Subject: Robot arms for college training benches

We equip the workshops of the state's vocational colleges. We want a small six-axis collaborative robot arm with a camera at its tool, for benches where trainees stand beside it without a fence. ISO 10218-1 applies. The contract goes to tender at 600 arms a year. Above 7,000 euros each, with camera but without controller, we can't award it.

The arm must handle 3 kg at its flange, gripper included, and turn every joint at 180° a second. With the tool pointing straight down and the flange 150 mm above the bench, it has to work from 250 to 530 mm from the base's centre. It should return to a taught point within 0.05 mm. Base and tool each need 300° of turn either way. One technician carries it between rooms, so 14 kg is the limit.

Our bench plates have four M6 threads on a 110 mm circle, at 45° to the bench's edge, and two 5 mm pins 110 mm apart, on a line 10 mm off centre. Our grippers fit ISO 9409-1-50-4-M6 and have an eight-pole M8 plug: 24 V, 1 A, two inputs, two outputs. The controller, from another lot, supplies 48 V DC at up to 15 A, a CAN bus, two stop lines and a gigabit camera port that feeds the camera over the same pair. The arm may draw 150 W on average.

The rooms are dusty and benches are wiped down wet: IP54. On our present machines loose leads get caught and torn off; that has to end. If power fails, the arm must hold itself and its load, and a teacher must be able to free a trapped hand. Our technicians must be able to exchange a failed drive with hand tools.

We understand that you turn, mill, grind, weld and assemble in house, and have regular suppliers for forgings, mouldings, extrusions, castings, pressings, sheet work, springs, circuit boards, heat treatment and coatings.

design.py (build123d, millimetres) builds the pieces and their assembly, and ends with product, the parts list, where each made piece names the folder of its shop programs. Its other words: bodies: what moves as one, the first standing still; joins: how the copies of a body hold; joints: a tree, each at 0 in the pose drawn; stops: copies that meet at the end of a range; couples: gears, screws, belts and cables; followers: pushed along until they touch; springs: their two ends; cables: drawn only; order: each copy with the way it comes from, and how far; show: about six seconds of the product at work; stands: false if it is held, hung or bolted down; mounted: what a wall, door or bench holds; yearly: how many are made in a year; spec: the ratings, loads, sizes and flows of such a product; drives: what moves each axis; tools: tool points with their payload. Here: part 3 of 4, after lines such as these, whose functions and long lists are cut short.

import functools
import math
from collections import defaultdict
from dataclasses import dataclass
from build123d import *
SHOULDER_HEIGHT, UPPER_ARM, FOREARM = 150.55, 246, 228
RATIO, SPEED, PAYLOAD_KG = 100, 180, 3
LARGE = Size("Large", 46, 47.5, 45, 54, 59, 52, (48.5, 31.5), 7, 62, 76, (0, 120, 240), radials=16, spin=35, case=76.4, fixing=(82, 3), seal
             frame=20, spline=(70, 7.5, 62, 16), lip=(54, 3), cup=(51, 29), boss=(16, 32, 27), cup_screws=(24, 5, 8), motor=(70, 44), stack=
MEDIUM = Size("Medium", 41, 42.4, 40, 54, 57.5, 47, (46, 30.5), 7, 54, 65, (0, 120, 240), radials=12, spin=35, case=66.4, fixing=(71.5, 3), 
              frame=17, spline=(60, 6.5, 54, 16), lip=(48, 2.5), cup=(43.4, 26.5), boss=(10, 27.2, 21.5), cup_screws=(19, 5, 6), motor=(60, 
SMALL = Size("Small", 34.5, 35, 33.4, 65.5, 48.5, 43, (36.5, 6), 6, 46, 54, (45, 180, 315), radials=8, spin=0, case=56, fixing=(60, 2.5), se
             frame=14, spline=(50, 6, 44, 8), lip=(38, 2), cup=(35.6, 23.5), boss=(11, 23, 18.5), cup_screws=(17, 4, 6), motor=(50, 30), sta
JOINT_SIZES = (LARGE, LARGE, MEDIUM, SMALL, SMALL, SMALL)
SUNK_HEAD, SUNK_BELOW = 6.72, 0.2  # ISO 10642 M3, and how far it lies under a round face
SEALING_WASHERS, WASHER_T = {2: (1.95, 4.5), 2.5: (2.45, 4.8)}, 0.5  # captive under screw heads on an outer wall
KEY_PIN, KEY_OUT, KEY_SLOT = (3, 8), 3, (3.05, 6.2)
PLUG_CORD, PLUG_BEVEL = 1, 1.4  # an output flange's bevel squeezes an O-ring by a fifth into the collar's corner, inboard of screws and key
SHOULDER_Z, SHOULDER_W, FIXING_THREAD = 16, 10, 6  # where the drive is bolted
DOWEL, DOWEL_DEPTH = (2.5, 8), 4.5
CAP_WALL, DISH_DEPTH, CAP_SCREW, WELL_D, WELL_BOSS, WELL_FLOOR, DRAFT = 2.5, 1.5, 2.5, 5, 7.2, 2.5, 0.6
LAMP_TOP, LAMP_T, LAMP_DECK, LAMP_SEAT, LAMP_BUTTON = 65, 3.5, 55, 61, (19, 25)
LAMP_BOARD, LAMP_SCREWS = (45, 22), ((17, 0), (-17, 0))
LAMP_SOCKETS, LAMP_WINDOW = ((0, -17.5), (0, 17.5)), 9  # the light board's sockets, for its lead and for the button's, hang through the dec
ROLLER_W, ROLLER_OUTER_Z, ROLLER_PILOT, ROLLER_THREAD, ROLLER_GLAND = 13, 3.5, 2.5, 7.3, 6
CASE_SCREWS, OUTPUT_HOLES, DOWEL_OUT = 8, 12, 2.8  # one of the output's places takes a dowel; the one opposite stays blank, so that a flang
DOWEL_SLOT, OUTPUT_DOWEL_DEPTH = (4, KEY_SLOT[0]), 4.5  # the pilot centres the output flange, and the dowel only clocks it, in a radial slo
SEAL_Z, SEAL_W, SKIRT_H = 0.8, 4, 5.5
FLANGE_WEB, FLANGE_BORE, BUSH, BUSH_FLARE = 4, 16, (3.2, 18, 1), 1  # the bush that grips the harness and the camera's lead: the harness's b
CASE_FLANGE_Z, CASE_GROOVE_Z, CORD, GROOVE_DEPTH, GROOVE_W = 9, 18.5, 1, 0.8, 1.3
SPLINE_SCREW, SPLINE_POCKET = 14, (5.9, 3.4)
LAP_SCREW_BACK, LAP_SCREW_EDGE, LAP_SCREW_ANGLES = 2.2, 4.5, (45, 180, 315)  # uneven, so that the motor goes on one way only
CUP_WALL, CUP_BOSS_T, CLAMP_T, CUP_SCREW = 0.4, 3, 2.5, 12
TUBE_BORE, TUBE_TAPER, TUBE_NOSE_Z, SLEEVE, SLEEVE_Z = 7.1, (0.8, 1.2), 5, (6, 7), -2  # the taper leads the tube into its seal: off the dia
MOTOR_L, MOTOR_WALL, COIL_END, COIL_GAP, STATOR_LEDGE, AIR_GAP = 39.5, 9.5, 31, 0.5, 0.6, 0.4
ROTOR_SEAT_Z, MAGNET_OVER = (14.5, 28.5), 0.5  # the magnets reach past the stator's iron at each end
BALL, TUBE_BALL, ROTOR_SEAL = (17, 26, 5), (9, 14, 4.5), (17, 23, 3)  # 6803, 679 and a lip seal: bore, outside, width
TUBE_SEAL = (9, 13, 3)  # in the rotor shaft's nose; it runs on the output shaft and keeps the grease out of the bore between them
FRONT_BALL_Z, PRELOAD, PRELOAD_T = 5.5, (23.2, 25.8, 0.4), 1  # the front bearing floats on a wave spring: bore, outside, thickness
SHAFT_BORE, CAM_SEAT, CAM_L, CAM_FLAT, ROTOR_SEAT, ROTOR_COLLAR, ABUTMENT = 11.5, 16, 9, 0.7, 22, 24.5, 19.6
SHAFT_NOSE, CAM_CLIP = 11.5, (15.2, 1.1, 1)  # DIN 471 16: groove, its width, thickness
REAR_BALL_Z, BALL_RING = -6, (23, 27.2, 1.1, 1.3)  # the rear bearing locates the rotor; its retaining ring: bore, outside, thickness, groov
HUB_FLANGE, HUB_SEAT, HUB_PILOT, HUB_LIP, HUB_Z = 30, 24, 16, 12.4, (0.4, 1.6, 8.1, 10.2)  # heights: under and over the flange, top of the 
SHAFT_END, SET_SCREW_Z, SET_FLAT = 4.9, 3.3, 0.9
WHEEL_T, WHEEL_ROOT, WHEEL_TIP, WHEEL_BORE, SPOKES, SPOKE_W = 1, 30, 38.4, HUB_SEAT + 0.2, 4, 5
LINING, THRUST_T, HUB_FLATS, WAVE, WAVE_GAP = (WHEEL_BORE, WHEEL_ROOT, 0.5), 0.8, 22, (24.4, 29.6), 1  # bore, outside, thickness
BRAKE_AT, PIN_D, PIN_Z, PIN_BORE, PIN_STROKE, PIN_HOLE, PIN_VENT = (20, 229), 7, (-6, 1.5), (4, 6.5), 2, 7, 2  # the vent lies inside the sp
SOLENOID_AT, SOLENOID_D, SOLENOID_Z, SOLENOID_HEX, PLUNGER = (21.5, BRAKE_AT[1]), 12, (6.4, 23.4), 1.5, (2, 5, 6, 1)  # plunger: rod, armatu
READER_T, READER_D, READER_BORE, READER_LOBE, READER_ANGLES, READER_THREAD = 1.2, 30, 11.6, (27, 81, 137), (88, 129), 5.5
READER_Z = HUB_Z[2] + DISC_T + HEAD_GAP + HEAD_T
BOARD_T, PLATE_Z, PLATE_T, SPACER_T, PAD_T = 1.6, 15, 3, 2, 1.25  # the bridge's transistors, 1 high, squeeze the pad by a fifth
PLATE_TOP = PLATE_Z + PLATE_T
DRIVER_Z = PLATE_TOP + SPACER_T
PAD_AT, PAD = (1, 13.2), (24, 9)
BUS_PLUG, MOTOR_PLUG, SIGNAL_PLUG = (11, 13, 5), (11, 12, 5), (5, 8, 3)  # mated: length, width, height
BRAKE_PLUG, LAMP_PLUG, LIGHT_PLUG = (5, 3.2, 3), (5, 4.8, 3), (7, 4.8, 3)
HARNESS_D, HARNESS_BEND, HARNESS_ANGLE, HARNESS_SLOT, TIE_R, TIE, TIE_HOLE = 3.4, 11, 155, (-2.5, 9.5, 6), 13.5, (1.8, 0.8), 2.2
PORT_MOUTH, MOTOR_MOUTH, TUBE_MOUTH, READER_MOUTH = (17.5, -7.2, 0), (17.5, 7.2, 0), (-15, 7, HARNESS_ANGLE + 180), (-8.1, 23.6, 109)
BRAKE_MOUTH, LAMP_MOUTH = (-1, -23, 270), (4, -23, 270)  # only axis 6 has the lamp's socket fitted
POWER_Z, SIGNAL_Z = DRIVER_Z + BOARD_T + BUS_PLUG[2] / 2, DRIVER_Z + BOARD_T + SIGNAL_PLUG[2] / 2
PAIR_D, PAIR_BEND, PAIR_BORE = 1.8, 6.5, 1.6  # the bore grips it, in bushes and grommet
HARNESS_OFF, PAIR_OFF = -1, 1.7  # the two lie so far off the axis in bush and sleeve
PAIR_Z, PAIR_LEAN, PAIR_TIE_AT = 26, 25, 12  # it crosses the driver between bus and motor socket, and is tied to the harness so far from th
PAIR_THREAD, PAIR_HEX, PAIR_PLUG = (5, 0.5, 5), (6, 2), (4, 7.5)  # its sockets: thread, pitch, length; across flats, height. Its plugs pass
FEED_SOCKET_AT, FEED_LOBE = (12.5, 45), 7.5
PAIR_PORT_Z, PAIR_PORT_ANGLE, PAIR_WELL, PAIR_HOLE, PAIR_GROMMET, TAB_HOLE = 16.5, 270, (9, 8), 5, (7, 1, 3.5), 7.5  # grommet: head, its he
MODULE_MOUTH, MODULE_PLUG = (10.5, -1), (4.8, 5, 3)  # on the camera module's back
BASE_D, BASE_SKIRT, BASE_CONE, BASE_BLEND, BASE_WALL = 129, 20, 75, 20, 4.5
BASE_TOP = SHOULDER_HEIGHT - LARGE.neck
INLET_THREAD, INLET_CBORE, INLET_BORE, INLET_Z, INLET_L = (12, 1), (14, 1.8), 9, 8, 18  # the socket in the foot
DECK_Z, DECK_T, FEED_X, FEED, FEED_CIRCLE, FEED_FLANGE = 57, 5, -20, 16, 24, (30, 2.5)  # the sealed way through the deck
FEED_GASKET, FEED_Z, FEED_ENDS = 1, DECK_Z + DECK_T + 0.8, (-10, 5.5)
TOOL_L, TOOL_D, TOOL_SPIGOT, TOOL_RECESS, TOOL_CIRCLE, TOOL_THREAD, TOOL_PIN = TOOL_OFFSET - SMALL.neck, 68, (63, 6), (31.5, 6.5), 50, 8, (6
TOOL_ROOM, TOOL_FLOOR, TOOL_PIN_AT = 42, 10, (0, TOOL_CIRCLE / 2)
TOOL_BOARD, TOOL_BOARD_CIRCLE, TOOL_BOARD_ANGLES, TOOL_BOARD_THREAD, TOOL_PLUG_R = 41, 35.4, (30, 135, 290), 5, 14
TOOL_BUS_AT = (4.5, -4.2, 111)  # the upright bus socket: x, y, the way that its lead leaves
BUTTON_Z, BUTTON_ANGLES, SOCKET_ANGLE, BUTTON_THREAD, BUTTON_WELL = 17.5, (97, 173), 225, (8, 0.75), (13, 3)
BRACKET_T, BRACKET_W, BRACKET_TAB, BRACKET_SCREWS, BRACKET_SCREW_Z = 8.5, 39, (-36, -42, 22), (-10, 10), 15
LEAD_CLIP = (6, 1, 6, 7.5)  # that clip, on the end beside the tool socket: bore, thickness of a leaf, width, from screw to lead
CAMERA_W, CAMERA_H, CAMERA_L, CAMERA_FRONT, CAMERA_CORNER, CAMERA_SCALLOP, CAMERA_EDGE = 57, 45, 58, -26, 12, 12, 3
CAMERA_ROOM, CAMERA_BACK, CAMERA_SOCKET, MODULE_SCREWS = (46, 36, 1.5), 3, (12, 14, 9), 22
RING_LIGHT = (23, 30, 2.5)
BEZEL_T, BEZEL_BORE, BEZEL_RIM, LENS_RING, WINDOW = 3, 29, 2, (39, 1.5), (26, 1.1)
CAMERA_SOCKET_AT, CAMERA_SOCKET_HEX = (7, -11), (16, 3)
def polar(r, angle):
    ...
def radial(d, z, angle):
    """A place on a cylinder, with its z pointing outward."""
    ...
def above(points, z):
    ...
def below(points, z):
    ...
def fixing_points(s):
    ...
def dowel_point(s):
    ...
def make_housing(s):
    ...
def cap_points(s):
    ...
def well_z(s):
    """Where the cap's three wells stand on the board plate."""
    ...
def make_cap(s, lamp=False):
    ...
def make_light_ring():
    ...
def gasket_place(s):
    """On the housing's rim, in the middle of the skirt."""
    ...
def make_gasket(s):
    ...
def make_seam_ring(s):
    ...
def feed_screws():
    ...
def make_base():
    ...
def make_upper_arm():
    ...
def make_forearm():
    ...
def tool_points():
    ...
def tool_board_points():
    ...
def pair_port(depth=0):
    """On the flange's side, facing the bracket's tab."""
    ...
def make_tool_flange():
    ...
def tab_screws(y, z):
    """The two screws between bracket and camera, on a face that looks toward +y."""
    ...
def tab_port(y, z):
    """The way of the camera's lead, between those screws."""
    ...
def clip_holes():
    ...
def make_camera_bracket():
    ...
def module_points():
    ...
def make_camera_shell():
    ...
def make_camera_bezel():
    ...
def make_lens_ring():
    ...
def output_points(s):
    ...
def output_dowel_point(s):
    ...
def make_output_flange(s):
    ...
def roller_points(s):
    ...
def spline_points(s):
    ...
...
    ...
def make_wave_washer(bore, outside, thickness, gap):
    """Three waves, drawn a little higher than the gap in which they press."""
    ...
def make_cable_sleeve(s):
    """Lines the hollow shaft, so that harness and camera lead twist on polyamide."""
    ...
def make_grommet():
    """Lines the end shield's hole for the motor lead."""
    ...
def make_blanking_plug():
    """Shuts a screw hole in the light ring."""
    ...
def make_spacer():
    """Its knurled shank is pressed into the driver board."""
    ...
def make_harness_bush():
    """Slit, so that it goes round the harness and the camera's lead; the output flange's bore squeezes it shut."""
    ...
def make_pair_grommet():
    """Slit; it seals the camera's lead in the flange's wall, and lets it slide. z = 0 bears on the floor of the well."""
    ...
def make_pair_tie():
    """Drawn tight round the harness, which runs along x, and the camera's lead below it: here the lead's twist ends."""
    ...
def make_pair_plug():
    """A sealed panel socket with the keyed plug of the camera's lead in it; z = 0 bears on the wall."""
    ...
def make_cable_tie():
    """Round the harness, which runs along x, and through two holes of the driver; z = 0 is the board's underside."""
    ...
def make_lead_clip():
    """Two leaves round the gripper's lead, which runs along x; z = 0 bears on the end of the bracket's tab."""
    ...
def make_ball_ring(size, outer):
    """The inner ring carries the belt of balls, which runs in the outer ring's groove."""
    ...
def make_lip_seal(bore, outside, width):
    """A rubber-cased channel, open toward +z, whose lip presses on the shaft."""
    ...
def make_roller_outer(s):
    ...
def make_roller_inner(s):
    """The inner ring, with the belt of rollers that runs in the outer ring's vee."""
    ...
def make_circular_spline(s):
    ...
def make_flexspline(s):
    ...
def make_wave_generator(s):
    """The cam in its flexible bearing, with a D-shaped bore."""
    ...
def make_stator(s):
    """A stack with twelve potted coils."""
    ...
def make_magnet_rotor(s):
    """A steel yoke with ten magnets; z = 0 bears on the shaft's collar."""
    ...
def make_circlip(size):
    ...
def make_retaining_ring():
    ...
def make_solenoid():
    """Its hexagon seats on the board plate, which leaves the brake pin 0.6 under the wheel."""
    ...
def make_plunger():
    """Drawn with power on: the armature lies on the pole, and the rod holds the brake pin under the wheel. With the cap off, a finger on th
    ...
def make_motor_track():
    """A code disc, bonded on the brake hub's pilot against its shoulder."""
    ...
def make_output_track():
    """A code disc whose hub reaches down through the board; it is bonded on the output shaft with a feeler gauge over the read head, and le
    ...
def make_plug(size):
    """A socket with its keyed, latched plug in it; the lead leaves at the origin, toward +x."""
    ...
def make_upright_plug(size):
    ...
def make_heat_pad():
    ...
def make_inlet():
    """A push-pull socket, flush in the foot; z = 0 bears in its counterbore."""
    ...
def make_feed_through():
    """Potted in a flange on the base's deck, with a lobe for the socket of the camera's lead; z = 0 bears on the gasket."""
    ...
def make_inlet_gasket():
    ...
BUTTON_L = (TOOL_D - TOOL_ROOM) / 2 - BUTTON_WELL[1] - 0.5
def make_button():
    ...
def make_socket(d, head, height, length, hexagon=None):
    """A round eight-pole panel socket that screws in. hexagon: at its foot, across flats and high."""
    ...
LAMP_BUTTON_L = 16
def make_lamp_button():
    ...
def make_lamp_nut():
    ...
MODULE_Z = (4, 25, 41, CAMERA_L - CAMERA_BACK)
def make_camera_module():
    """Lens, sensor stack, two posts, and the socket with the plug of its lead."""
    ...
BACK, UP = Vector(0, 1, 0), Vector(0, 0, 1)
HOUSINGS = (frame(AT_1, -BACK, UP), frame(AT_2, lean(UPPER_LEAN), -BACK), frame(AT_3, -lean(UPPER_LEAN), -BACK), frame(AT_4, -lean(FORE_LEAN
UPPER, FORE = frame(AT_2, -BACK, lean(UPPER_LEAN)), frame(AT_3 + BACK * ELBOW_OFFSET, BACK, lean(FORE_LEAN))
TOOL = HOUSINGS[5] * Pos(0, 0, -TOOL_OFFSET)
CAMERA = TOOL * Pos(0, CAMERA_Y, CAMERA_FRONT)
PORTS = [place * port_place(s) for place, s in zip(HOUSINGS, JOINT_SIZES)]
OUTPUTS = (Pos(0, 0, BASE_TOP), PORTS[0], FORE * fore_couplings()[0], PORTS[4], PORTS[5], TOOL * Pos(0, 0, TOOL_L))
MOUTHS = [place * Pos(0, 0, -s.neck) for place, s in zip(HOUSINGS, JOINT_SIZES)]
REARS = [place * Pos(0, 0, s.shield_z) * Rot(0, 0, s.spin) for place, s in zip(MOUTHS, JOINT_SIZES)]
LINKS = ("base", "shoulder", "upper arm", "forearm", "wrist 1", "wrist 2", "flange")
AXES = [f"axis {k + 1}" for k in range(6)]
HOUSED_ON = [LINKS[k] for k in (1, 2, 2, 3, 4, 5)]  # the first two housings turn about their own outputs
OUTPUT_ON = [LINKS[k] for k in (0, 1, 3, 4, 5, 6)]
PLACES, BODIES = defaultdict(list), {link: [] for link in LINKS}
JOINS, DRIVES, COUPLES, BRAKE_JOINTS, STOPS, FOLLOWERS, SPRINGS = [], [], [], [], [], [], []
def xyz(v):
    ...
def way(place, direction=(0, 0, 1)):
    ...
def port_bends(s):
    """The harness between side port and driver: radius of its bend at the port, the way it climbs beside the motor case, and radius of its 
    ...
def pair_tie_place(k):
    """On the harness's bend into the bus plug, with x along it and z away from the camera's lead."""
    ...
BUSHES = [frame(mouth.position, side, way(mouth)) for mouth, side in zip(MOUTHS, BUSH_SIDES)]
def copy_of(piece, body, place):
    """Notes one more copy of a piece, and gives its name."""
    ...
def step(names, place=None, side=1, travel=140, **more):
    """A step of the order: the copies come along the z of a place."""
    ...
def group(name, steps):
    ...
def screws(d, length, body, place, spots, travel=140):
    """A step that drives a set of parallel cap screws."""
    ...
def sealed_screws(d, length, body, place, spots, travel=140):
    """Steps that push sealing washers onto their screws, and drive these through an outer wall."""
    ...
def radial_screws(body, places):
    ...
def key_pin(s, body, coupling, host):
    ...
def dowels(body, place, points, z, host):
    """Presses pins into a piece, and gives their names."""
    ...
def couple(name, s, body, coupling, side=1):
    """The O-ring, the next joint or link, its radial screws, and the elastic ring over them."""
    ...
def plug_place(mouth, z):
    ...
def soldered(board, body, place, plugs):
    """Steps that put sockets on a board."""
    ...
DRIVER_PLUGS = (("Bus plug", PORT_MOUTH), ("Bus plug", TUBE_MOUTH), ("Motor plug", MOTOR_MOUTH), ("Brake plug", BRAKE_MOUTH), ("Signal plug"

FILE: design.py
def build_joint(k):
    """Places one joint, and gives the steps that build it on the bench."""
    s, n = JOINT_SIZES[k], k + 1
    fixed, out, spinning = HOUSED_ON[k], OUTPUT_ON[k], f"rotor {n}"
    mouth, output, rear = MOUTHS[k], OUTPUTS[k], REARS[k]
    motor = mouth * Pos(0, 0, s.motor_z)
    shaft_place = rear * Pos(0, 0, -MOTOR_L)
    sized = lambda piece, body, place: copy_of(f"{s.name} {piece}", body, place)
    back = lambda names, **more: step(names, mouth, 1, **more)
    front = lambda names, **more: step(names, mouth, -1, **more)
    bearing = lambda piece, inner, outer, place: (copy_of(f"{piece} inner ring", inner, place), copy_of(f"{piece} outer ring", outer, place))

    shield, rear_ball = sized("end shield", fixed, rear), bearing("Rotor bearing", spinning, fixed, rear * Pos(0, 0, REAR_BALL_Z))
    retainer, grommet = copy_of("Bearing retaining ring", fixed, rear * Pos(0, 0, REAR_BALL_Z - BALL_RING[2])), copy_of("Grommet", fixed, rear * Pos(*lead_point(s)))
    shaft, magnets = copy_of("Rotor shaft", spinning, shaft_place), sized("magnet rotor", spinning, shaft_place * Pos(0, 0, ROTOR_SEAT_Z[0]))
    tube_seal = copy_of("Tube seal", spinning, shaft_place * Pos(0, 0, TUBE_SEAL_Z) * Rot(180, 0, 0))
    fore_ball = bearing("Rotor bearing", spinning, fixed, motor * Pos(0, 0, FRONT_BALL_Z))
    rotor = [group(f"shield {n}", [step(shield), front(rear_ball), front(retainer), back(grommet)]), group(f"rotor {n}", [step(shaft), front(tube_seal), back(magnets), front(fore_ball), back(f"@shield {n}")])]

    case, stator = sized("motor case", fixed, motor), sized("stator", fixed, motor * Pos(0, 0, s.stator_z))
    floor = motor * Pos(0, 0, FRONT_BALL_Z - PRELOAD_T)
    seal, cam = copy_of("Rotor seal", fixed, floor * Rot(180, 0, 0)), sized("wave generator", spinning, shaft_place)
    cam_clip = copy_of("Cam circlip", spinning, shaft_place * Pos(0, 0, -CAM_L - CAM_CLIP[2]))
    case_screws = [motor * p for p in motor_case_screw_places(s)]
    engine = group(f"motor {n}", [step(case), back(seal), back(stator), back(copy_of("Preload spring", fixed, floor)), back(f"@rotor {n}"), *radial_screws(fixed, case_screws[len(LAP_SCREW_ANGLES):]), front(cam), front(cam_clip)])

    hub, wheel = copy_of("Brake hub", spinning, rear), copy_of("Brake wheel", f"brake wheel {n}", rear * Pos(0, 0, WHEEL_Z))
    linings = [copy_of("Brake lining", f"brake wheel {n}", rear * Pos(0, 0, z)) for z in (HUB_Z[1], WHEEL_Z + WHEEL_T)]
    stack = (("Brake thrust washer", THRUST_Z), (f"{s.name} brake wave washer", WAVE_Z), ("Brake nut", NUT_Z))
    thrust, washer, nut = (copy_of(piece, spinning, rear * Pos(0, 0, z)) for piece, z in stack)
    brake = group(f"lined wheel {n}", [step(wheel), front(linings[0]), back(linings[1])])

    # Circular spline and flexspline are mounted and meshed first; the wave generator is turned in last, on its motor
    roller = sized("roller inner ring", out, output), sized("roller outer ring", fixed, mouth)
    cup, tube, sleeve = sized("flexspline", out, output * Pos(0, 0, ROLLER_W)), sized("output shaft", out, output), sized("cable sleeve", out, output)
    gear = [group(f"output {n}", [step(roller), back(dowels(out, output, boss_dowel_points(s), ROLLER_W + DOWEL_OUT - KEY_PIN[1], roller[0])),
                                  front(dowels(out, output, [output_dowel_point(s)], OUTPUT_DOWEL_DEPTH - ROLLER_PILOT - KEY_PIN[1], roller[0])), back(cup), back(tube),
                                  screws(s.cup_screws[1], CUP_SCREW, out, output, above(boss_points(s), ROLLER_W + CUP_BOSS_T + CLAMP_T))]),
            group(f"gear {n}", [step(sized("gear case", fixed, mouth)), back(sized("spline O-ring", fixed, mouth * Pos(0, 0, s.seat_z - GROOVE_W / 2))), back(sized("circular spline", fixed, motor)),
                                screws(3, SPLINE_SCREW, fixed, motor, above(spline_points(s), 0)), front(sized("bearing O-ring", fixed, mouth * Pos(0, 0, ROLLER_W + GROOVE_DEPTH / 2))),
                                front(f"@output {n}"), screws(3, 16, fixed, mouth, below(roller_points(s), ROLLER_OUTER_Z))])]

    pin_place, solenoid_place = rear * Pos(*polar(*BRAKE_AT)), rear * Pos(*polar(*SOLENOID_AT))
    spring, solenoid = copy_of("Brake spring", fixed, pin_place * Pos(0, 0, -PIN_HOLE)), copy_of("Brake solenoid", fixed, solenoid_place)
    pin, plunger = copy_of("Brake pin", f"brake pin {n}", pin_place), copy_of("Solenoid plunger", f"plunger {n}", solenoid_place)
    tube_ball = bearing("Tube bearing", out, spinning, rear * Pos(0, 0, TUBE_BALL_Z))
    pressed_hub = group(f"hub {n}", [step(hub), back(tube_ball)])  # on the press, with the hub's flange on an anvil
    tracks = copy_of("Motor encoder ring", spinning, rear), copy_of("Output encoder ring", out, rear)
    set_place = rear * radial(2 * shaft_flats()[1][0] + 8, SET_SCREW_Z, 0)
    drive = group(f"drive {n}", [
        step(f"@gear {n}"), back(f"@motor {n}"), *radial_screws(fixed, case_screws[: len(LAP_SCREW_ANGLES)]),
        step(sized("case O-ring", fixed, mouth * Pos(0, 0, CASE_GROOVE_Z + GROOVE_W / 2)), in_place="opened"),  # stretched into its groove
        back(spring), back(pin), back(f"@hub {n}"), step(copy_of("Set screw M3x4", spinning, set_place), set_place, travel=35),
        back(f"@lined wheel {n}"), back(thrust), back(washer), back(nut), back(tracks[0]),
        back(f"@reader {n}"), screws(2, 6, fixed, rear, above(reader_points(), READER_Z + READER_T)), back(tracks[1])])

    reader = group(f"reader {n}", soldered(copy_of("Encoder board", fixed, rear * Pos(0, 0, READER_Z)), fixed, rear, [("Signal plug", plug_place(READER_MOUTH, READER_Z) * Rot(180, 0, 0))]))
    board, spacers = copy_of("Driver board", fixed, rear * Pos(0, 0, DRIVER_Z)), [copy_of("Spacer M3", fixed, rear * p) for p in above(post_points(), PLATE_TOP)]
    plugs = [*DRIVER_PLUGS, ("Lamp plug", LAMP_MOUTH)] if n == len(JOINT_SIZES) else DRIVER_PLUGS
    driver = group(f"driver {n}", [*soldered(board, fixed, rear, [(piece, plug_place(at, DRIVER_Z + BOARD_T)) for piece, at in plugs]), front(spacers),
                                   step(tie := copy_of("Cable tie", fixed, rear * TIE_PLACE * Pos(0, 0, DRIVER_Z)), in_place="tied")])  # drawn tight once the harness lies in it

    housing, flange, web = sized("housing", fixed, HOUSINGS[k]), sized("output flange", out, output), -ROLLER_PILOT - FLANGE_WEB
    dowel = copy_of("Dowel", fixed, mouth * Pos(*dowel_point(s), SHOULDER_Z + DOWEL_DEPTH - DOWEL[1]))
    lip, plate = sized("output seal", fixed, mouth * Pos(0, 0, SEAL_Z)), sized("board plate", fixed, rear * Pos(0, 0, PLATE_Z))
    pad, bush = copy_of("Heat pad", fixed, rear * Pos(*PAD_AT, PLATE_TOP)), copy_of("Harness bush", out, BUSHES[k] * Pos(0, 0, web))
    joint = group(f"joint {n}", [
        step(housing), front(dowel), front(f"@drive {n}"), screws(s.fixing[1], 12, fixed, mouth, below(fixing_points(s), CASE_FLANGE_Z)),
        front(lip), front(flange), screws(s.output[1], 10, out, output, below(output_points(s), web)),
        key_pin(s, out, output, flange), front(sleeve), front(bush),
        back(plate), back([solenoid, plunger]), back(pad), back(f"@driver {n}"), screws(3, 12, fixed, rear, above(post_points(), DRIVER_Z + BOARD_T))])

    JOINS.extend([[magnets, shaft, "glue"], [cam, shaft, "glue"], [stator, case, "glue"], [tracks[0], hub, "glue"], [tracks[1], tube, "glue"], [pad, plate, "glue"], [sleeve, tube, "glue"],
                  *([lining, wheel, "glue"] for lining in linings), [cam_clip, shaft, "snap"], [retainer, shield, "snap"], [tie, board, "tie"],
                  [fore_ball[0], shaft, "press"], [rear_ball[0], shaft, "press"], [tube_ball[1], hub, "press"],
                  [seal, case, "press"], [tube_seal, shaft, "press"], [lip, housing, "press"], [dowel, housing, "press"], [grommet, shield, "press"], [bush, flange, "press"], *([spacer, board, "press"] for spacer in spacers)])
    # The gear's thrust of 170 N goes through the cam's circlip into the rear bearing; the cam's retaining compound only fills the play at its flat.
    # The clutch runs dry on two linings (friction 0.35, radius 13.6). With a torque gauge on the wheel its nut is set to the size's slip torque, under the gear's peak,
    # The spring pushes the pin between the spokes with 0.65 to 0.36 N. The solenoid starts it back with 1 N (720 ampere-turns when hot), and holds it with 1.9 N.
    stroke = {"type": "slide", "on": fixed, "at": xyz(pin_place.position), "axis": way(rear), "range": [0, PIN_STROKE]}
    BRAKE_JOINTS.extend([{"name": f"clutch {n}", "type": "hinge", "on": spinning, "moves": f"brake wheel {n}", "at": xyz(rear.position), "axis": way(rear), "holds_by": [thrust, linings[1]]},
                         {"name": f"solenoid {n}", "moves": f"plunger {n}", **stroke, "at": xyz(solenoid_place.position)}, {"name": f"brake {n}", "moves": f"brake pin {n}", **stroke}])
    STOPS.extend({"joint": f"solenoid {n}", "at": end, "between": [plunger, solenoid]} for end in stroke["range"])
    FOLLOWERS.append({"joint": f"brake {n}", "between": [pin, plunger], "toward": 1})
    SPRINGS.append({"copy": spring, "from": [fixed, xyz((pin_place * Pos(0, 0, -PIN_HOLE)).position)], "to": [f"brake pin {n}", xyz((pin_place * Pos(0, 0, SPRING_L - PIN_HOLE)).position)]})
    DRIVES.append({"joint": AXES[k], "by": [stator, magnets], "rated": s.torque[0], "peak": s.torque[1], "speed": SPEED, "brake": True})
    COUPLES.append({"follows": f"motor {n}", "drive": AXES[k], "ratio": RATIO if fixed == LINKS[n] else -RATIO, "between": [cam, cup], "unit": True})
    return [*rotor, engine, pressed_hub, brake, *gear, reader, drive, driver, joint]


def close_cap(k, cap):
    s, body, place = JOINT_SIZES[k], HOUSED_ON[k], HOUSINGS[k]
    gasket = copy_of(f"{s.name} cap gasket", body, place * gasket_place(s))
    tie = copy_of("Camera lead tie", body, pair_tie_place(k))
    return [step(tie, in_place="tied"), step(gasket, place, travel=70), step(cap, place, travel=70), *sealed_screws(CAP_SCREW, 6, body, place, above(cap_points(s), well_z(s) + WELL_FLOOR), 60)]


def close_lamp():
    plugs = [copy_of("Blanking plug", HOUSED_ON[5], HOUSINGS[5] * p) for p in above(cap_points(SMALL), LAMP_TOP)]
    JOINS.extend([plug, "Light ring-1", "press"] for plug in plugs)
    return [*close_cap(5, "@lamp"), step(plugs, HOUSINGS[5], travel=20)]


def build_lamp():
    place, body = HOUSINGS[5], HOUSED_ON[5]
    cap, ring = copy_of("Lamp cap", body, place), copy_of("Light ring", body, place)
    board_z = LAMP_DECK + SPACER_T
    board = soldered(copy_of("Light board", body, place * Pos(0, 0, board_z)), body, place, [("Light board plug", spot) for spot in below(LAMP_SOCKETS, board_z)])
    button = [step(ring), step(copy_of("Lamp button", body, place * Pos(0, 0, LAMP_TOP)), place), step(copy_of("Lamp button nut", body, place * Pos(0, 0, LAMP_TOP - 5)), place, -1)]
    JOINS.append([ring, cap, "glue"])
    tapping = [copy_of("Tapping screw", body, place * p) for p in above(LAMP_SCREWS, board_z + BOARD_T)]
    return [group("light", board), group("button", button), group("lamp", [step(cap), step("@light", place), step(tapping, place), step("@button", place)])]


TOOL_BOARD_Z = TOOL_FLOOR + SPACER_T
TOOL_PORTS = (*BUTTON_ANGLES, SOCKET_ANGLE)


def build_tool_flange():
    body, top = LINKS[6], TOOL_BOARD_Z + BOARD_T
    plugs = [("Tool bus plug", plug_place(TOOL_BUS_AT, top)), *[("Signal plug", plug_place((*polar(TOOL_PLUG_R, a), a), top)) for a in TOOL_PORTS]]
    board = soldered(copy_of("Tool board", body, TOOL * Pos(0, 0, TOOL_BOARD_Z)), body, TOOL, plugs)
    seats = [TOOL * radial(TOOL_D - 2 * BUTTON_WELL[1], BUTTON_Z, a) for a in TOOL_PORTS]
    port = TOOL * pair_port(PAIR_WELL[1])
    JOINS.append([grommet := copy_of("Camera lead grommet", body, port), "Tool flange-1", "press"])
    return [group("tool board", board), group("tool flange", [
        step(copy_of("Tool flange", body, TOOL)), step([copy_of("Spacer M2", body, TOOL * p) for p in above(tool_board_points(), TOOL_FLOOR)], TOOL), step("@tool board", TOOL),
        screws(2, 8, body, TOOL, above(tool_board_points(), top)),
        *[step(copy_of(piece, body, seat), seat, travel=30) for piece, seat in zip(("Flange button", "Flange button", "Tool socket"), seats)], step(grommet, port, travel=30)])]


def build_camera():
    body = LINKS[6]
    shell, bezel, ring = (copy_of(piece, body, CAMERA) for piece in ("Camera shell", "Camera bezel", "Lens ring"))
    window, light = copy_of("Camera window", body, CAMERA), copy_of("Ring light", body, CAMERA * Pos(0, 0, BEZEL_T))
    JOINS.extend([[bezel, shell, "glue"], [ring, bezel, "glue"], [window, ring, "glue"], [light, bezel, "glue"]])
    tab = [copy_of("Sunk screw M3x10", body, TOOL * p) for p in tab_screws(BRACKET_TAB[0] - SUNK_BELOW, 0)]
    port = CAMERA * tab_port(CAMERA_H / 2, CAMERA_FRONT)
    return [group("bezel", [step(bezel), step(ring, CAMERA, -1), step(window, CAMERA, -1), step(light, CAMERA)]), group("camera", [
        step(shell), step(copy_of("Camera socket", body, CAMERA * Pos(*CAMERA_SOCKET_AT, CAMERA_L)), CAMERA), step(copy_of("Camera lead plug", body, port), port, travel=20),
        step(copy_of("Camera module", body, CAMERA), CAMERA, -1),
        *sealed_screws(2, 8, body, CAMERA, above(module_points(), CAMERA_L)), step("@bezel", CAMERA, -1),
        step(copy_of("Camera bracket", body, TOOL), TOOL * Rot(-90, 0, 0)), step(tab, TOOL * Rot(-90, 0, 0), travel=90)])]


INLET_PLACE, FEED_PLACE, FEED_MOUTH = radial(BASE_D - 2 * INLET_CBORE[1], INLET_Z, 0), Pos(FEED_X, 0, FEED_Z), (0, -BUS_PLUG[0] / 2, 270)
FEED_SOCKET = Pos(*polar(*FEED_SOCKET_AT), FEED_ENDS[1])


def build_arm():
    """From the base out: each joint or link goes on along its coupling."""
    base, joints = copy_of("Base", "base", Location()), [g for k in range(6) for g in build_joint(k)]
    upper, fore = copy_of("Upper arm", LINKS[2], UPPER), copy_of("Forearm", LINKS[3], FORE)
    feed = soldered(copy_of("Feed-through", "base", FEED_PLACE), "base", FEED_PLACE, [("Bus plug", plug_place(FEED_MOUTH, FEED_ENDS[1]))])
    order = [
        *joints, *build_lamp(), *build_tool_flange(), *build_camera(),
        group("upper arm", [step(upper), key_pin(LARGE, LINKS[2], PORTS[1], upper), key_pin(MEDIUM, LINKS[2], PORTS[2], upper)]),
        group("forearm", [step(fore), key_pin(SMALL, LINKS[3], PORTS[3], fore)]),
        group("feed-through", [*feed, step(copy_of("Camera lead plug", "base", FEED_PLACE * FEED_SOCKET), FEED_PLACE, travel=20)]),
        step(base), step(copy_of("Inlet gasket", "base", Pos(FEED_X, 0, FEED_Z - FEED_GASKET)), FEED_PLACE, travel=60), step("@feed-through", FEED_PLACE, travel=60),
        screws(3, 10, "base", Location(), above(feed_screws(), FEED_Z + FEED_FLANGE[1]), 60), step(copy_of("Base inlet", "base", INLET_PLACE), INLET_PLACE, travel=40),
        *couple("@joint 1", LARGE, LINKS[0], OUTPUTS[0]),
        *couple("@joint 2", LARGE, LINKS[1], OUTPUTS[1]),
        *couple("@upper arm", LARGE, LINKS[2], PORTS[1]),
        *couple("@joint 3", MEDIUM, LINKS[2], PORTS[2], -1),
        *couple("@forearm", MEDIUM, LINKS[3], OUTPUTS[2], -1),
        *couple("@joint 4", SMALL, LINKS[3], PORTS[3], -1),
        *couple("@joint 5", SMALL, LINKS[4], OUTPUTS[3], -1),
        *couple("@joint 6", SMALL, LINKS[5], OUTPUTS[4], -1),
        *couple("@tool flange", SMALL, LINKS[6], OUTPUTS[5], -1)]
    for k in range(5):
        order += close_cap(k, copy_of(f"{JOINT_SIZES[k].name} cap", HOUSED_ON[k], HOUSINGS[k]))
    clip = TOOL * clip_holes()[1]
    return order + close_lamp() + [step("@camera", TOOL, -1, 60), screws(6, 16, LINKS[6], TOOL, below(tool_points(), -BRACKET_T), 40),
                                   step(copy_of("Lead clip", LINKS[6], clip), clip, travel=30), screws(3, 6, LINKS[6], clip, above([(0, 0)], 2 * LEAD_CLIP[1]), 30)]


ORDER = build_arm()


def copies(piece, shape):
    return [place * shape for place in PLACES[piece]]


if __name__ == "__main__":
    assembly = Compound(children=[
        *copies("Base", make_base()),  # Base
        *copies("Upper arm", make_upper_arm()),  # Upper arm
        *copies("Forearm", make_forearm()),  # Forearm
        *copies("Large housing", make_housing(LARGE)),  # Large housing
        *copies("Large cap", make_cap(LARGE)),  # Large cap
        *copies("Large cap gasket", make_gasket(LARGE)),  # Large cap gasket
        *copies("Large seam ring", make_seam_ring(LARGE)),  # Large seam ring
        *copies("Large output flange", make_output_flange(LARGE)),  # Large output flange
        *copies("Large gear case", make_gear_case(LARGE)),  # Large gear case
        *copies("Large motor case", make_motor_case(LARGE)),  # Large motor case
        *copies("Large end shield", make_end_shield(LARGE)),  # Large end shield
        *copies("Large output shaft", make_output_shaft(LARGE)),  # Large output shaft
        *copies("Large board plate", make_board_plate(LARGE)),  # Large board plate
        *copies("Large roller inner ring", make_roller_inner(LARGE)),  # Large roller inner ring
        *copies("Large roller outer ring", make_roller_outer(LARGE)),  # Large roller outer ring
        *copies("Large circular spline", make_circular_spline(LARGE)),  # Large circular spline
        *copies("Large flexspline", make_flexspline(LARGE)),  # Large flexspline
        *copies("Large wave generator", make_wave_generator(LARGE)),  # Large wave generator
        *copies("Large stator", make_stator(LARGE)),  # Large stator
        *copies("Large magnet rotor", make_magnet_rotor(LARGE)),  # Large magnet rotor
        *copies("Large output seal", make_lip_seal(LARGE.seal, LARGE.mouth, SEAL_W)),  # Large output seal
        *copies("Large bearing O-ring", make_o_ring(face_ring_bore(LARGE), CORD)),  # Large bearing O-ring
        *copies("Large case O-ring", make_o_ring(o_ring_bore(LARGE.case), CORD)),  # Large case O-ring
        *copies("Large spline O-ring", make_o_ring(o_ring_bore(LARGE.spline[0]), CORD)),  # Large spline O-ring
        *copies("Large coupling O-ring", make_o_ring(LARGE.plug - 2 * PLUG_CORD, PLUG_CORD)),  # Large coupling O-ring
        *copies("Large cable sleeve", make_cable_sleeve(LARGE)),  # Large cable sleeve
        *copies("Large brake wave washer", make_wave_washer(*WAVE, LARGE.wave[0], WAVE_GAP)),  # Large brake wave washer
        *copies("Medium housing", make_housing(MEDIUM)),  # Medium housing
        *copies("Medium cap", make_cap(MEDIUM)),  # Medium cap
        *copies("Medium cap gasket", make_gasket(MEDIUM)),  # Medium cap gasket
        *copies("Medium seam ring", make_seam_ring(MEDIUM)),  # Medium seam ring
        *copies("Medium output flange", make_output_flange(MEDIUM)),  # Medium output flange
        *copies("Medium gear case", make_gear_case(MEDIUM)),  # Medium gear case
        *copies("Medium motor case", make_motor_case(MEDIUM)),  # Medium motor case
        *copies("Medium end shield", make_end_shield(MEDIUM)),  # Medium end shield
        *copies("Medium output shaft", make_output_shaft(MEDIUM)),  # Medium output shaft
        *copies("Medium board plate", make_board_plate(MEDIUM)),  # Medium board plate
        *copies("Medium roller inner ring", make_roller_inner(MEDIUM)),  # Medium roller inner ring
        *copies("Medium roller outer ring", make_roller_outer(MEDIUM)),  # Medium roller outer ring
        *copies("Medium circular spline", make_circular_spline(MEDIUM)),  # Medium circular spline
        *copies("Medium flexspline", make_flexspline(MEDIUM)),  # Medium flexspline
        *copies("Medium wave generator", make_wave_generator(MEDIUM)),  # Medium wave generator
        *copies("Medium stator", make_stator(MEDIUM)),  # Medium stator
        *copies("Medium magnet rotor", make_magnet_rotor(MEDIUM)),  # Medium magnet rotor
        *copies("Medium output seal", make_lip_seal(MEDIUM.seal, MEDIUM.mouth, SEAL_W)),  # Medium output seal
        *copies("Medium bearing O-ring", make_o_ring(face_ring_bore(MEDIUM), CORD)),  # Medium bearing O-ring
        *copies("Medium case O-ring", make_o_ring(o_ring_bore(MEDIUM.case), CORD)),  # Medium case O-ring
        *copies("Medium spline O-ring", make_o_ring(o_ring_bore(MEDIUM.spline[0]), CORD)),  # Medium spline O-ring
        *copies("Medium coupling O-ring", make_o_ring(MEDIUM.plug - 2 * PLUG_CORD, PLUG_CORD)),  # Medium coupling O-ring
        *copies("Medium cable sleeve", make_cable_sleeve(MEDIUM)),  # Medium cable sleeve
        *copies("Medium brake wave washer", make_wave_washer(*WAVE, MEDIUM.wave[0], WAVE_GAP)),  # Medium brake wave washer
        *copies("Small housing", make_housing(SMALL)),  # Small housing
        *copies("Small cap", make_cap(SMALL)),  # Small cap
        *copies("Small cap gasket", make_gasket(SMALL)),  # Small cap gasket
        *copies("Small seam ring", make_seam_ring(SMALL)),  # Small seam ring
        *copies("Small output flange", make_output_flange(SMALL)),  # Small output flange
        *copies("Small gear case", make_gear_case(SMALL)),  # Small gear case
        *copies("Small motor case", make_motor_case(SMALL)),  # Small motor case
        *copies("Small end shield", make_end_shield(SMALL)),  # Small end shield
        *copies("Small output shaft", make_output_shaft(SMALL)),  # Small output shaft
        *copies("Small board plate", make_board_plate(SMALL)),  # Small board plate
        *copies("Small roller inner ring", make_roller_inner(SMALL)),  # Small roller inner ring
        *copies("Small roller outer ring", make_roller_outer(SMALL)),  # Small roller outer ring
        *copies("Small circular spline", make_circular_spline(SMALL)),  # Small circular spline
        *copies("Small flexspline", make_flexspline(SMALL)),  # Small flexspline
        *copies("Small wave generator", make_wave_generator(SMALL)),  # Small wave generator
        *copies("Small stator", make_stator(SMALL)),  # Small stator
        *copies("Small magnet rotor", make_magnet_rotor(SMALL)),  # Small magnet rotor
        *copies("Small output seal", make_lip_seal(SMALL.seal, SMALL.mouth, SEAL_W)),  # Small output seal

        *copies("Small bearing O-ring", make_o_ring(face_ring_bore(SMALL), CORD)),  # Small bearing O-ring
        *copies("Small case O-ring", make_o_ring(o_ring_bore(SMALL.case), CORD)),  # Small case O-ring
        *copies("Small spline O-ring", make_o_ring(o_ring_bore(SMALL.spline[0]), CORD)),  # Small spline O-ring
        *copies("Small coupling O-ring", make_o_ring(SMALL.plug - 2 * PLUG_CORD, PLUG_CORD)),  # Small coupling O-ring
        *copies("Small cable sleeve", make_cable_sleeve(SMALL)),  # Small cable sleeve
        *copies("Small brake wave washer", make_wave_washer(*WAVE, SMALL.wave[0], WAVE_GAP)),  # Small brake wave washer
        *copies("Rotor shaft", make_rotor_shaft()),  # Rotor shaft
        *copies("Rotor bearing inner ring", make_ball_ring(BALL, False)),  # Rotor bearing inner ring
        *copies("Rotor bearing outer ring", make_ball_ring(BALL, True)),  # Rotor bearing outer ring
        *copies("Tube bearing inner ring", make_ball_ring(TUBE_BALL, False)),  # Tube bearing inner ring
        *copies("Tube bearing outer ring", make_ball_ring(TUBE_BALL, True)),  # Tube bearing outer ring
        *copies("Rotor seal", make_lip_seal(*ROTOR_SEAL)),  # Rotor seal
        *copies("Tube seal", make_lip_seal(*TUBE_SEAL)),  # Tube seal
        *copies("Preload spring", make_wave_washer(*PRELOAD, PRELOAD_T)),  # Preload spring
        *copies("Bearing retaining ring", make_retaining_ring()),  # Bearing retaining ring
        *copies("Cam circlip", make_circlip(CAM_CLIP)),  # Cam circlip
        *copies("Brake hub", make_brake_hub()),  # Brake hub
        *copies("Brake wheel", make_brake_wheel()),  # Brake wheel
        *copies("Brake lining", make_washer(*LINING)),  # Brake lining
        *copies("Brake thrust washer", make_thrust_washer()),  # Brake thrust washer
        *copies("Brake nut", make_brake_nut()),  # Brake nut
        *copies("Brake pin", make_brake_pin()),  # Brake pin
        *copies("Brake spring", make_brake_spring()),  # Brake spring
        *copies("Brake solenoid", make_solenoid()),  # Brake solenoid
        *copies("Solenoid plunger", make_plunger()),  # Solenoid plunger
        *copies("Grommet", make_grommet()),  # Grommet
        *copies("Harness bush", make_harness_bush()),  # Harness bush
        *copies("Cable tie", make_cable_tie()),  # Cable tie
        *copies("Lead clip", make_lead_clip()),  # Lead clip
        *copies("Motor encoder ring", make_motor_track()),  # Motor encoder ring
        *copies("Output encoder ring", make_output_track()),  # Output encoder ring
        *copies("Encoder board", make_encoder_board()),  # Encoder board
        *copies("Driver board", make_driver_board()),  # Driver board
        *copies("Heat pad", make_heat_pad()),  # Heat pad
        *copies("Bus plug", make_plug(BUS_PLUG)),  # Bus plug
        *copies("Motor plug", make_plug(MOTOR_PLUG)),  # Motor plug
        *copies("Signal plug", make_plug(SIGNAL_PLUG)),  # Signal plug
        *copies("Brake plug", make_plug(BRAKE_PLUG)),  # Brake plug
        *copies("Lamp plug", make_plug(LAMP_PLUG)),  # Lamp plug
        *copies("Light board plug", make_upright_plug(LIGHT_PLUG)),  # Light board plug
        *copies("Base inlet", make_inlet()),  # Base inlet
        *copies("Feed-through", make_feed_through()),  # Feed-through
        *copies("Inlet gasket", make_inlet_gasket()),  # Inlet gasket
        *copies("Lamp cap", make_cap(SMALL, True)),  # Lamp cap
        *copies("Light ring", make_light_ring()),  # Light ring
        *copies("Blanking plug", make_blanking_plug()),  # Blanking plug
        *copies("Light board", make_light_board()),  # Light board
        *copies("Lamp button", make_lamp_button()),  # Lamp button
        *copies("Lamp button nut", make_lamp_nut()),  # Lamp button nut
        *copies("Tool flange", make_tool_flange()),  # Tool flange
        *copies("Tool board", make_tool_board()),  # Tool board
        *copies("Tool bus plug", make_upright_plug(BUS_PLUG)),  # Tool bus plug
        *copies("Flange button", make_button()),  # Flange button
        *copies("Tool socket", make_socket(BUTTON_THREAD[0], BUTTON_WELL[0] - 1, BUTTON_WELL[1], BUTTON_L)),  # Tool socket
        *copies("Camera bracket", make_camera_bracket()),  # Camera bracket
        *copies("Camera shell", make_camera_shell()),  # Camera shell
        *copies("Camera bezel", make_camera_bezel()),  # Camera bezel
        *copies("Lens ring", make_lens_ring()),  # Lens ring
        *copies("Camera window", make_washer(0, *WINDOW)),  # Camera window
        *copies("Ring light", make_washer(*RING_LIGHT)),  # Ring light
        *copies("Camera module", make_camera_module()),  # Camera module
        *copies("Camera socket", make_socket(*CAMERA_SOCKET, CAMERA_BACK + 3, CAMERA_SOCKET_HEX)),  # Camera socket
        *copies("Camera lead plug", make_pair_plug()),  # Camera lead plug
        *copies("Camera lead grommet", make_pair_grommet()),  # Camera lead grommet
        *copies("Camera lead tie", make_pair_tie()),  # Camera lead tie
        *copies("Spacer M3", make_spacer()),  # Spacer M3
        *copies("Spacer M2", make_washer(2.2, 4, SPACER_T)),  # Spacer M2
        *copies("Sealing washer M2", make_washer(*SEALING_WASHERS[2], WASHER_T)),  # Sealing washer M2
        *copies("Sealing washer M2.5", make_washer(*SEALING_WASHERS[2.5], WASHER_T)),  # Sealing washer M2.5
        *copies("Key pin", make_dowel(*KEY_PIN)),  # Key pin
        *copies("Dowel", make_dowel(*DOWEL)),  # Dowel
        *copies("Set screw M3x4", make_set_screw()),  # Set screw M3x4
        *copies("Sunk screw M3x8", make_sunk_screw(8)),  # Sunk screw M3x8
        *copies("Sunk screw M3x10", make_sunk_screw(10)),  # Sunk screw M3x10
        *copies("Tapping screw", make_tapping_screw()),  # Tapping screw
        *copies("Screw M2x6", make_cap_screw(2, 6)),  # Screw M2x6
        *copies("Screw M2x8", make_cap_screw(2, 8)),  # Screw M2x8
        *copies("Screw M2.5x6", make_cap_screw(2.5, 6)),  # Screw M2.5x6
        *copies("Screw M2.5x12", make_cap_screw(2.5, 12)),  # Screw M2.5x12
        *copies("Screw M3x6", make_cap_screw(3, 6)),  # Screw M3x6
        *copies("Screw M3x10", make_cap_screw(3, 10)),  # Screw M3x10
        *copies("Screw M3x12", make_cap_screw(3, 12)),  # Screw M3x12
        *copies("Screw M3x14", make_cap_screw(3, 14)),  # Screw M3x14
        *copies("Screw M3x16", make_cap_screw(3, 16)),  # Screw M3x16
        *copies("Screw M4x10", make_cap_screw(4, 10)),  # Screw M4x10
        *copies("Screw M4x12", make_cap_screw(4, 12)),  # Screw M4x12
        *copies("Screw M5x12", make_cap_screw(5, 12)),  # Screw M5x12
        *copies("Screw M6x16", make_cap_screw(6, 16)),  # Screw M6x16
    ])


# ================================================================ wiring
# Supply, all from the controller by the socket in the foot:
#   Motor bus: 48 V DC, 3 A on average; the controller fuses it and limits it to 15 A (axis 2 at peak torque and full speed takes 10 A).
#   Stop line A: 48 V, 0.3 A, for the drivers' own converters. Stop line B: 48 V, 0.6 A, for the brake solenoids, which are pulled in one after another.
#   CAN bus, 1 Mbit/s; every node has a crystal.
#   Camera pair: gigabit Ethernet (1000BASE-T1), with 26 V, 0.2 A on the same two cores (PoDL); the stop button leaves it on.
# The harness is a loose bundle of six fine-stranded FEP cores without a jacket (2 x 1 mm2 of 1.6 across, 4 x 0.14 mm2 of 0.8).
#   It runs from the socket through the deck, and then from driver to driver, in and out by the two bus plugs, to the tool board.
#   It twists only in each joint's sleeve, between the bush in the output flange and the tie on the driver. A full turn on the shortest, 0.1 m,
#   strains its strands of 0.08 by a quarter of a per cent and shortens it by 0.3, which its free bend gives.
#   Each joint's length and motor lead are threaded, latched into their plugs and tested on the bench, and stay with that joint.
#   As a coupling is closed, the far plug goes through the next port and over that end shield, and is plugged in under that cap.
# Each driver board makes 12 V, 0.3 A (gate drive, encoder board, light ring) and 3.3 V, 0.15 A (controller, CAN) from line A, behind a fuse.
#   Motor: three-phase bridge on the motor bus with 260 uF, 12 A peak on axes 1 and 2, 8 A on axis 3, 5 A on the wrist; motor plug and motor lead.
#   Brake: low-side switch with diode on line B, 0.5 A for 0.1 s, then pulsed at 15 %; brake plug and lead.
#   Encoders, absolute on rotor and output: SPI from the encoder board, which makes its own 5 V, 0.13 A; encoder plug and lead.
#   Light ring and the cap's button, on axis 6: low-side switch and input; lamp plug and a lead with a service loop. The button's own lead plugs into the light board.
# The tool board makes 24 V, 1 A for the tool socket from the motor bus, and reads the two flange buttons. The harness reaches it in a service loop.
# The stop button, at the controller, opens lines A and B by a contact each, and the motor bus ahead of the braking resistor, which stays on the arm's side.
#   A turning motor can feed neither line: without A the gate drive and the brake's switch are dead, without B the solenoid, and the springs set the brakes.
# The camera's lead is a shielded pair of 100 ohm for torsion (2 x 0.05 mm2, served shield, FEP jacket), with a moulded plug at each end.
#   It runs in one length from the socket on the feed-through to the one in the camera's wall, beside the harness through all six sleeves, and past the drivers without a joint.
#   In each joint it twists between the bush and a tie on the harness. A service loop in the tool flange is drawn out through the grommet to plug the camera in.
#   The camera module feeds and switches the ring light. The socket on the camera's back is a trigger input and a switched output for a light on the tool; it stays empty otherwise.
MOTOR_LEAD_D, LAMP_LEAD_D, SIGNAL_D = 3, 1.6, 1.2
LAMP_LOOP_R, LAMP_BEND = 20, 5
# The tool's service loop, from the bush's flare on; each bend: turn of its plane about the lead, angle, radius
LOOP_BEND = 3 * HARNESS_D
TOOL_LOOP = ((-75, 45, LOOP_BEND), (85, 55, LOOP_BEND), (40, 145, LOOP_BEND), (10, 90, 22), (-5, 200, LOOP_BEND))
BUSH_Z = -ROLLER_PILOT - FLANGE_WEB - BUSH[2]
PAIR_LOOP = ((70, 95, PAIR_BEND), (-85, 150, 7), (15, 95, 13)), ((-75, 50, PAIR_BEND), (110, 20, 7))  # the camera lead's, likewise: from the bush, and back from the grommet
FEED_LOOP_AT, SLEEVE_TURN_L, UPPER_BOW = (0, 12), 40, 8  # the camera lead's slack in the base; how far up the sleeve it lies round the harness; its bow in the upper arm


def via(body, place, *stations):
    """Points of a cable, each with its direction, given in the coordinates of a place."""
    return [[body, xyz((place * Pos(*point)).position), way(place, Vector(heading).normalized())] for point, heading in stations]


def reverse(run):
    return [[body, point, [-c for c in heading]] for body, point, heading in run[::-1]]


def quarter(start, first, then, radius):
    """A quarter circle from one direction into another."""
    start, first, then = Vector(start), Vector(first), Vector(then)
    return [(start + (first * math.sin(t) + then * (1 - math.cos(t))) * radius, first * math.cos(t) + then * math.sin(t)) for t in (0, math.pi / 4, math.pi / 2)]


def bends(start, heading, toward, rows):
    """Arcs that follow each other, with a point every 45 degrees or less."""
    out, point, heading, toward = [], Vector(start), Vector(heading), Vector(toward)
    for turn, angle, radius in rows:
        toward = toward.rotate(Axis((0, 0, 0), heading), turn)
        centre, spin = point + toward * radius, Axis((0, 0, 0), heading.cross(toward))
        for _ in range(count := math.ceil(angle / 45)):
            heading, toward = heading.rotate(spin, angle / count), toward.rotate(spin, angle / count)
            out.append((point := centre - toward * radius, heading))
    return out


def shifted(stations, by):
    return [(Vector(point) + Vector(by), heading) for point, heading in stations]


def u_turn(start, end, heading):
    """A half circle between two points that lie abreast."""
    across, radius = (end - start).normalized(), (end - start).length / 2
    first = quarter(start, heading, across, radius)
    return first + quarter(first[-1][0], across, -heading, radius)[1:]


def sleeve_run(k, off):
    """From the bush into the sleeve, where harness and camera lead turn round each other until they lie as the driver needs them."""
    turn = (BUSHES[k].inverse() * REARS[k] * Pos(1, 0, 0)).position
    angle = math.degrees(math.atan2(turn.Y, turn.X))
    count, lean = math.ceil(abs(angle) / 30), off * math.radians(angle) / SLEEVE_TURN_L
    helix = [((*polar(off, angle * n / count), SLEEVE_Z + SLEEVE_TURN_L * n / count), (*polar(lean * (0 < n < count), angle * n / count + 90), 1)) for n in range(count + 1)]
    return via(OUTPUT_ON[k], BUSHES[k], *helix)


def tube_run(k):
    """Up the hollow shaft, where the harness twists, and through the tie to its plug on the driver."""
    start, out = Vector(HARNESS_OFF, 0, POWER_Z - HARNESS_BEND), Vector(*polar(1, HARNESS_ANGLE))
    toward = (Vector(*polar(TIE_R, HARNESS_ANGLE), start.Z) - start).normalized()
    return sleeve_run(k, HARNESS_OFF) + via(HOUSED_ON[k], REARS[k], *quarter(start, UP, toward, HARNESS_BEND), ((*TUBE_MOUTH[:2], POWER_Z), out))


def base_runs():
    """From the socket up to the feed-through; and from there to joint 1 in a loop, which lets the joint be lifted off and unplugged."""
    under, radius, low = FEED_Z + FEED_ENDS[0], 12, FEED_Z + FEED_ENDS[1] + BUS_PLUG[2] / 2
    high, inlet = BASE_TOP + BUSH_Z - radius, (INLET_PLACE * Pos(0, 0, -INLET_L)).position
    loop = [((FEED_X, FEED_MOUTH[1], low), -BACK), ((FEED_X, -radius, low), -BACK), ((FEED_X / 2, FEED_X / 2 - radius, (low + high) / 2), (3, 0, 1)), *quarter((HARNESS_OFF, -radius, high), BACK, UP, radius)]
    return [(inlet, (-1, 0, 0)), *quarter((FEED_X + under - INLET_Z, 0, INLET_Z), (-1, 0, 0), UP, under - INLET_Z)], loop


def fore_run(off):
    """From the elbow's bush round the forearm's bend."""
    return via(LINKS[3], BUSHES[2], ((off, 0, BUSH_Z), -UP)) + via(LINKS[3], FORE, *quarter((-45, off, 0), (1, 0, 0), UP, 45))


def tool_loop():
    """From the bush once round the flange's room to the tool board: 114 of lead, so that the flange can be held 70 off while it is plugged in."""
    start, out = Vector(0, -HARNESS_OFF, TOOL_L + BUSH_Z + 2 * BUSH_FLARE), Vector(*polar(1, TOOL_BUS_AT[2]))
    *loop, (end, _) = bends(start, -UP, (1, 0, 0), TOOL_LOOP)
    return [(start, -UP), *loop, (Vector(*TOOL_BUS_AT[:2], end.Z) + out * 0.35 * BUS_PLUG[2], -out)]


def port_bend(k, off):
    """From the middle of the side port up beside the motor case."""
    s = JOINT_SIZES[k]
    radius, climb, _ = port_bends(s)
    return via(HOUSED_ON[k], HOUSINGS[k], *shifted(quarter((s.port + 2, 0, 0), (-1, 0, 0), climb, radius), climb.cross(Vector(off, 0, 0))))


def port_run(k):
    """From the side port to the harness's plug on the driver."""
    (x, y, _), radius = PORT_MOUTH, port_bends(JOINT_SIZES[k])[2]
    return port_bend(k, HARNESS_OFF) + via(HOUSED_ON[k], REARS[k], *quarter((x + radius, y, POWER_Z - radius), UP, (-1, 0, 0), radius))


def pair_run(k):
    """The camera's lead through a joint: up the sleeve, away from the edge of the driver's slot, between the two sockets, through the tie and down to the side port."""
    (x, y, _), radius, apart = PORT_MOUTH, port_bends(JOINT_SIZES[k])[2], PAIR_OFF - HARNESS_OFF
    between = (y + BUS_PLUG[1] / 2 + MOTOR_MOUTH[1] - MOTOR_PLUG[1] / 2) / 2
    start = (PAIR_OFF, between, PAIR_Z - PAIR_BEND * (1 + 2 * math.sin(math.radians(PAIR_LEAN))))
    over = [(start, UP), *bends(start, UP, (-1, 0, 0), ((0, PAIR_LEAN, PAIR_BEND), (180, PAIR_LEAN + 90, PAIR_BEND))), ((x - 1, between, POWER_Z + 1), (6, 0, -1))]
    down = via(HOUSED_ON[k], REARS[k], ((x + radius, y + apart, POWER_Z - radius), -UP))
    return sleeve_run(k, PAIR_OFF) + via(HOUSED_ON[k], REARS[k], *over) + via(HOUSED_ON[k], pair_tie_place(k), ((0, 0, -apart), (1, 0, 0))) + down + reverse(port_bend(k, PAIR_OFF))


def pair_ends():
    """The camera's lead in the base, with slack to lift joint 1; and in the flange, with a service loop, and on through the grommet to its plug."""
    plug = (FEED_PLACE * FEED_SOCKET).position + UP * PAIR_PLUG[1]
    turn, under = Vector(*FEED_LOOP_AT, plug.Z), Vector(PAIR_OFF, 0, plug.Z)
    base = [*u_turn(plug, turn, UP), *u_turn(turn, under, -UP)[1:], ((PAIR_OFF, 0, BASE_TOP + BUSH_Z), UP)]
    start = Vector(0, -PAIR_OFF, TOOL_L + BUSH_Z + BUSH_FLARE)
    grommet, camera = pair_port(PAIR_WELL[1] + PAIR_GROMMET[2]).position, (0, BRACKET_TAB[1] + PAIR_PLUG[1], PAIR_PORT_Z)
    first, last = [(start, -UP), *bends(start, -UP, (1, 0, 0), PAIR_LOOP[0])], [(camera, BACK), (grommet, BACK), *bends(grommet, BACK, UP, PAIR_LOOP[1])]
    return via(LINKS[0], Location(), *base), via(LINKS[6], TOOL, *first) + reverse(via(LINKS[6], TOOL, *last))


def module_lead():
    """From the socket in the camera's wall once round to the module, which can thus be plugged in ahead of the shell."""
    (x, y), z, over = MODULE_MOUTH, PAIR_PORT_Z - CAMERA_FRONT, PAIR_D + 0.2
    loop = bends((0, y, z), -BACK, (-1, 0, 0), ((0, 270, PAIR_BEND),))
    climb = [(point + UP * over * (n + 1) / len(loop), heading) for n, (point, heading) in enumerate(loop)]
    return [((0, CAMERA_H / 2 - PAIR_THREAD[2], z), -BACK), ((0, y, z), -BACK), *climb, ((x - PAIR_BEND, y + PAIR_BEND, z + over), (1, 0, 0)), ((x, y, z), (0, -3, -1))]


def hairpin(mouth, z):
    """A signal lead that comes out under the plate, and turns round the driver's rim into its plug."""
    out, reach, radius = Vector(*polar(1, mouth[2])), 5.1, 3 * SIGNAL_D
    near = Vector(mouth[0], mouth[1], z)
    far = Vector(mouth[0], mouth[1], SIGNAL_Z - radius) + out * reach
    return [*quarter(near, out, UP, reach), *quarter(far, UP, -out, radius), (Vector(mouth[0], mouth[1], SIGNAL_Z), -out)]


def brake_lead():
    """From the brake's plug round into the top of the solenoid's barrel."""
    out, radius = Vector(*polar(1, BRAKE_MOUTH[2])), 4
    turn = quarter((*BRAKE_MOUTH[:2], SIGNAL_Z), out, out.cross(UP), radius)
    inward = (Vector(*polar(*SOLENOID_AT), turn[-1][0].Z) - turn[-1][0]).normalized()
    return [*turn, (Vector(*polar(*SOLENOID_AT), SOLENOID_Z[1] - SIGNAL_D) - inward * SOLENOID_D / 2, inward)]


def cable(d, finish, through):
    return {"d": d, "finish": finish, "through": through}


def joint_leads(k):
    body, rear, hole, radius = HOUSED_ON[k], REARS[k], lead_point(JOINT_SIZES[k]), 9.8
    motor = [((*hole, COIL_END - MOTOR_L), UP), ((*hole, -0.5), UP), *quarter((MOTOR_MOUTH[0] + radius, MOTOR_MOUTH[1], POWER_Z - radius), UP, (-1, 0, 0), radius)]
    return [cable(MOTOR_LEAD_D, "orange rubber", via(body, rear, *motor)), cable(SIGNAL_D, "red rubber", via(body, rear, *brake_lead())),
            cable(SIGNAL_D, "blue rubber", via(body, rear, *hairpin(READER_MOUTH, READER_Z - SIGNAL_PLUG[2] / 2)))]


def lamp_leads():
    """From the driver once round the cap to the light board: 150 of lead, so that the cap can be lifted 100 and unplugged. And from the button to the board's other socket."""
    start, out = Vector(*LAMP_MOUTH[:2], SIGNAL_Z + SMALL.shield_z - SMALL.neck), Vector(*polar(1, LAMP_MOUTH[2]))
    along, level = out.cross(UP), start.Z + 2 * LAMP_BEND
    board, button = (Vector(*p, LAMP_DECK + SPACER_T - LIGHT_PLUG[0]) for p in LAMP_SOCKETS)
    rise = quarter(start, out, UP, LAMP_BEND)
    loop = [((*polar(LAMP_LOOP_R, a), level), polar(1, a - 90)) for a in range(180, -1, -45)]
    lamp = [*rise[:2], *quarter(rise[2][0], UP, along, LAMP_BEND), *loop, *quarter(Vector(board.X, board.Y, level) - along * LAMP_BEND, along, UP, LAMP_BEND)[:2], (board, UP)]
    terminal = Vector(0, button.Y - 2 * LAMP_BEND, LAMP_TOP - LAMP_BUTTON_L)
    sag = quarter(terminal, -UP, BACK, LAMP_BEND)
    tail = [*sag[:2], *quarter(sag[2][0], BACK, UP, LAMP_BEND)[:2], (button, UP)]
    return [cable(d, "green rubber", via(HOUSED_ON[5], HOUSINGS[5], *run)) for d, run in ((LAMP_LEAD_D, lamp), (SIGNAL_D, tail))]


def end_leads():
    """Light ring, buttons, tool socket and the camera's inside."""
    leads = lamp_leads()
    for a in TOOL_PORTS:
        ends = ((TOOL_PLUG_R, TOOL_BOARD_Z + BOARD_T + SIGNAL_PLUG[2] / 2), (TOOL_ROOM / 2 + 0.5, BUTTON_Z))
        leads.append(cable(SIGNAL_D, "blue rubber", via(LINKS[6], TOOL, *[((*polar(r, a), z), polar(1, a)) for r, z in ends])))
    data = [((*CAMERA_SOCKET_AT, z), UP) for z in (MODULE_Z[2], MODULE_Z[3] - 3)]
    for y, finish in ((1, "red rubber"), (-1, "black rubber")):
        leads.append(cable(SIGNAL_D, finish, via(LINKS[6], CAMERA, *[((13, y, z), UP) for z in (BEZEL_T + RING_LIGHT[2], MODULE_Z[1])])))
    return leads + [cable(MOTOR_LEAD_D, "blue rubber", via(LINKS[6], CAMERA, *data))]


HARNESS = (
    via(LINKS[0], Location(), *base_runs()[0]),
    via(LINKS[0], Location(), *base_runs()[1]) + tube_run(0),
    reverse(port_run(0)) + tube_run(1),
    reverse(port_run(1)) + port_run(2),
    reverse(tube_run(2)) + fore_run(HARNESS_OFF) + port_run(3),
    reverse(tube_run(3)) + port_run(4),
    reverse(tube_run(4)) + port_run(5),
    reverse(via(LINKS[6], TOOL, *tool_loop())) + tube_run(5),
)
CAMERA_LEADS = (
    via(LINKS[0], Location(), *shifted(base_runs()[0], BACK * (PAIR_OFF - HARNESS_OFF))),
    [*pair_ends()[0], *pair_run(0), *pair_run(1), *via(LINKS[2], UPPER, ((-UPPER_BOW, 0, UPPER_ARM / 2), UP)), *reverse(pair_run(2)), *fore_run(PAIR_OFF),
     *reverse(pair_run(3)), *reverse(pair_run(4)), *reverse(pair_run(5)), *pair_ends()[1]],
    via(LINKS[6], CAMERA, *module_lead()),
)
CABLES = [*(cable(HARNESS_D, "black rubber", run) for run in HARNESS), *(lead for k in range(6) for lead in joint_leads(k)), *end_leads(), *(cable(PAIR_D, "green rubber", run) for run in CAMERA_LEADS)]


# ================================================================ the product
RED, SILVER, GREY = "#ae2231 paint", "#c4c5c7 paint", "#bfc0c2 plastic"
SOLENOID = "tubular push solenoid M12 x 1, 17 long, with hand release, 96 ohm: 48 V for 0.1 s to pull in, 1 N at 2 of stroke; 0.5 W held"
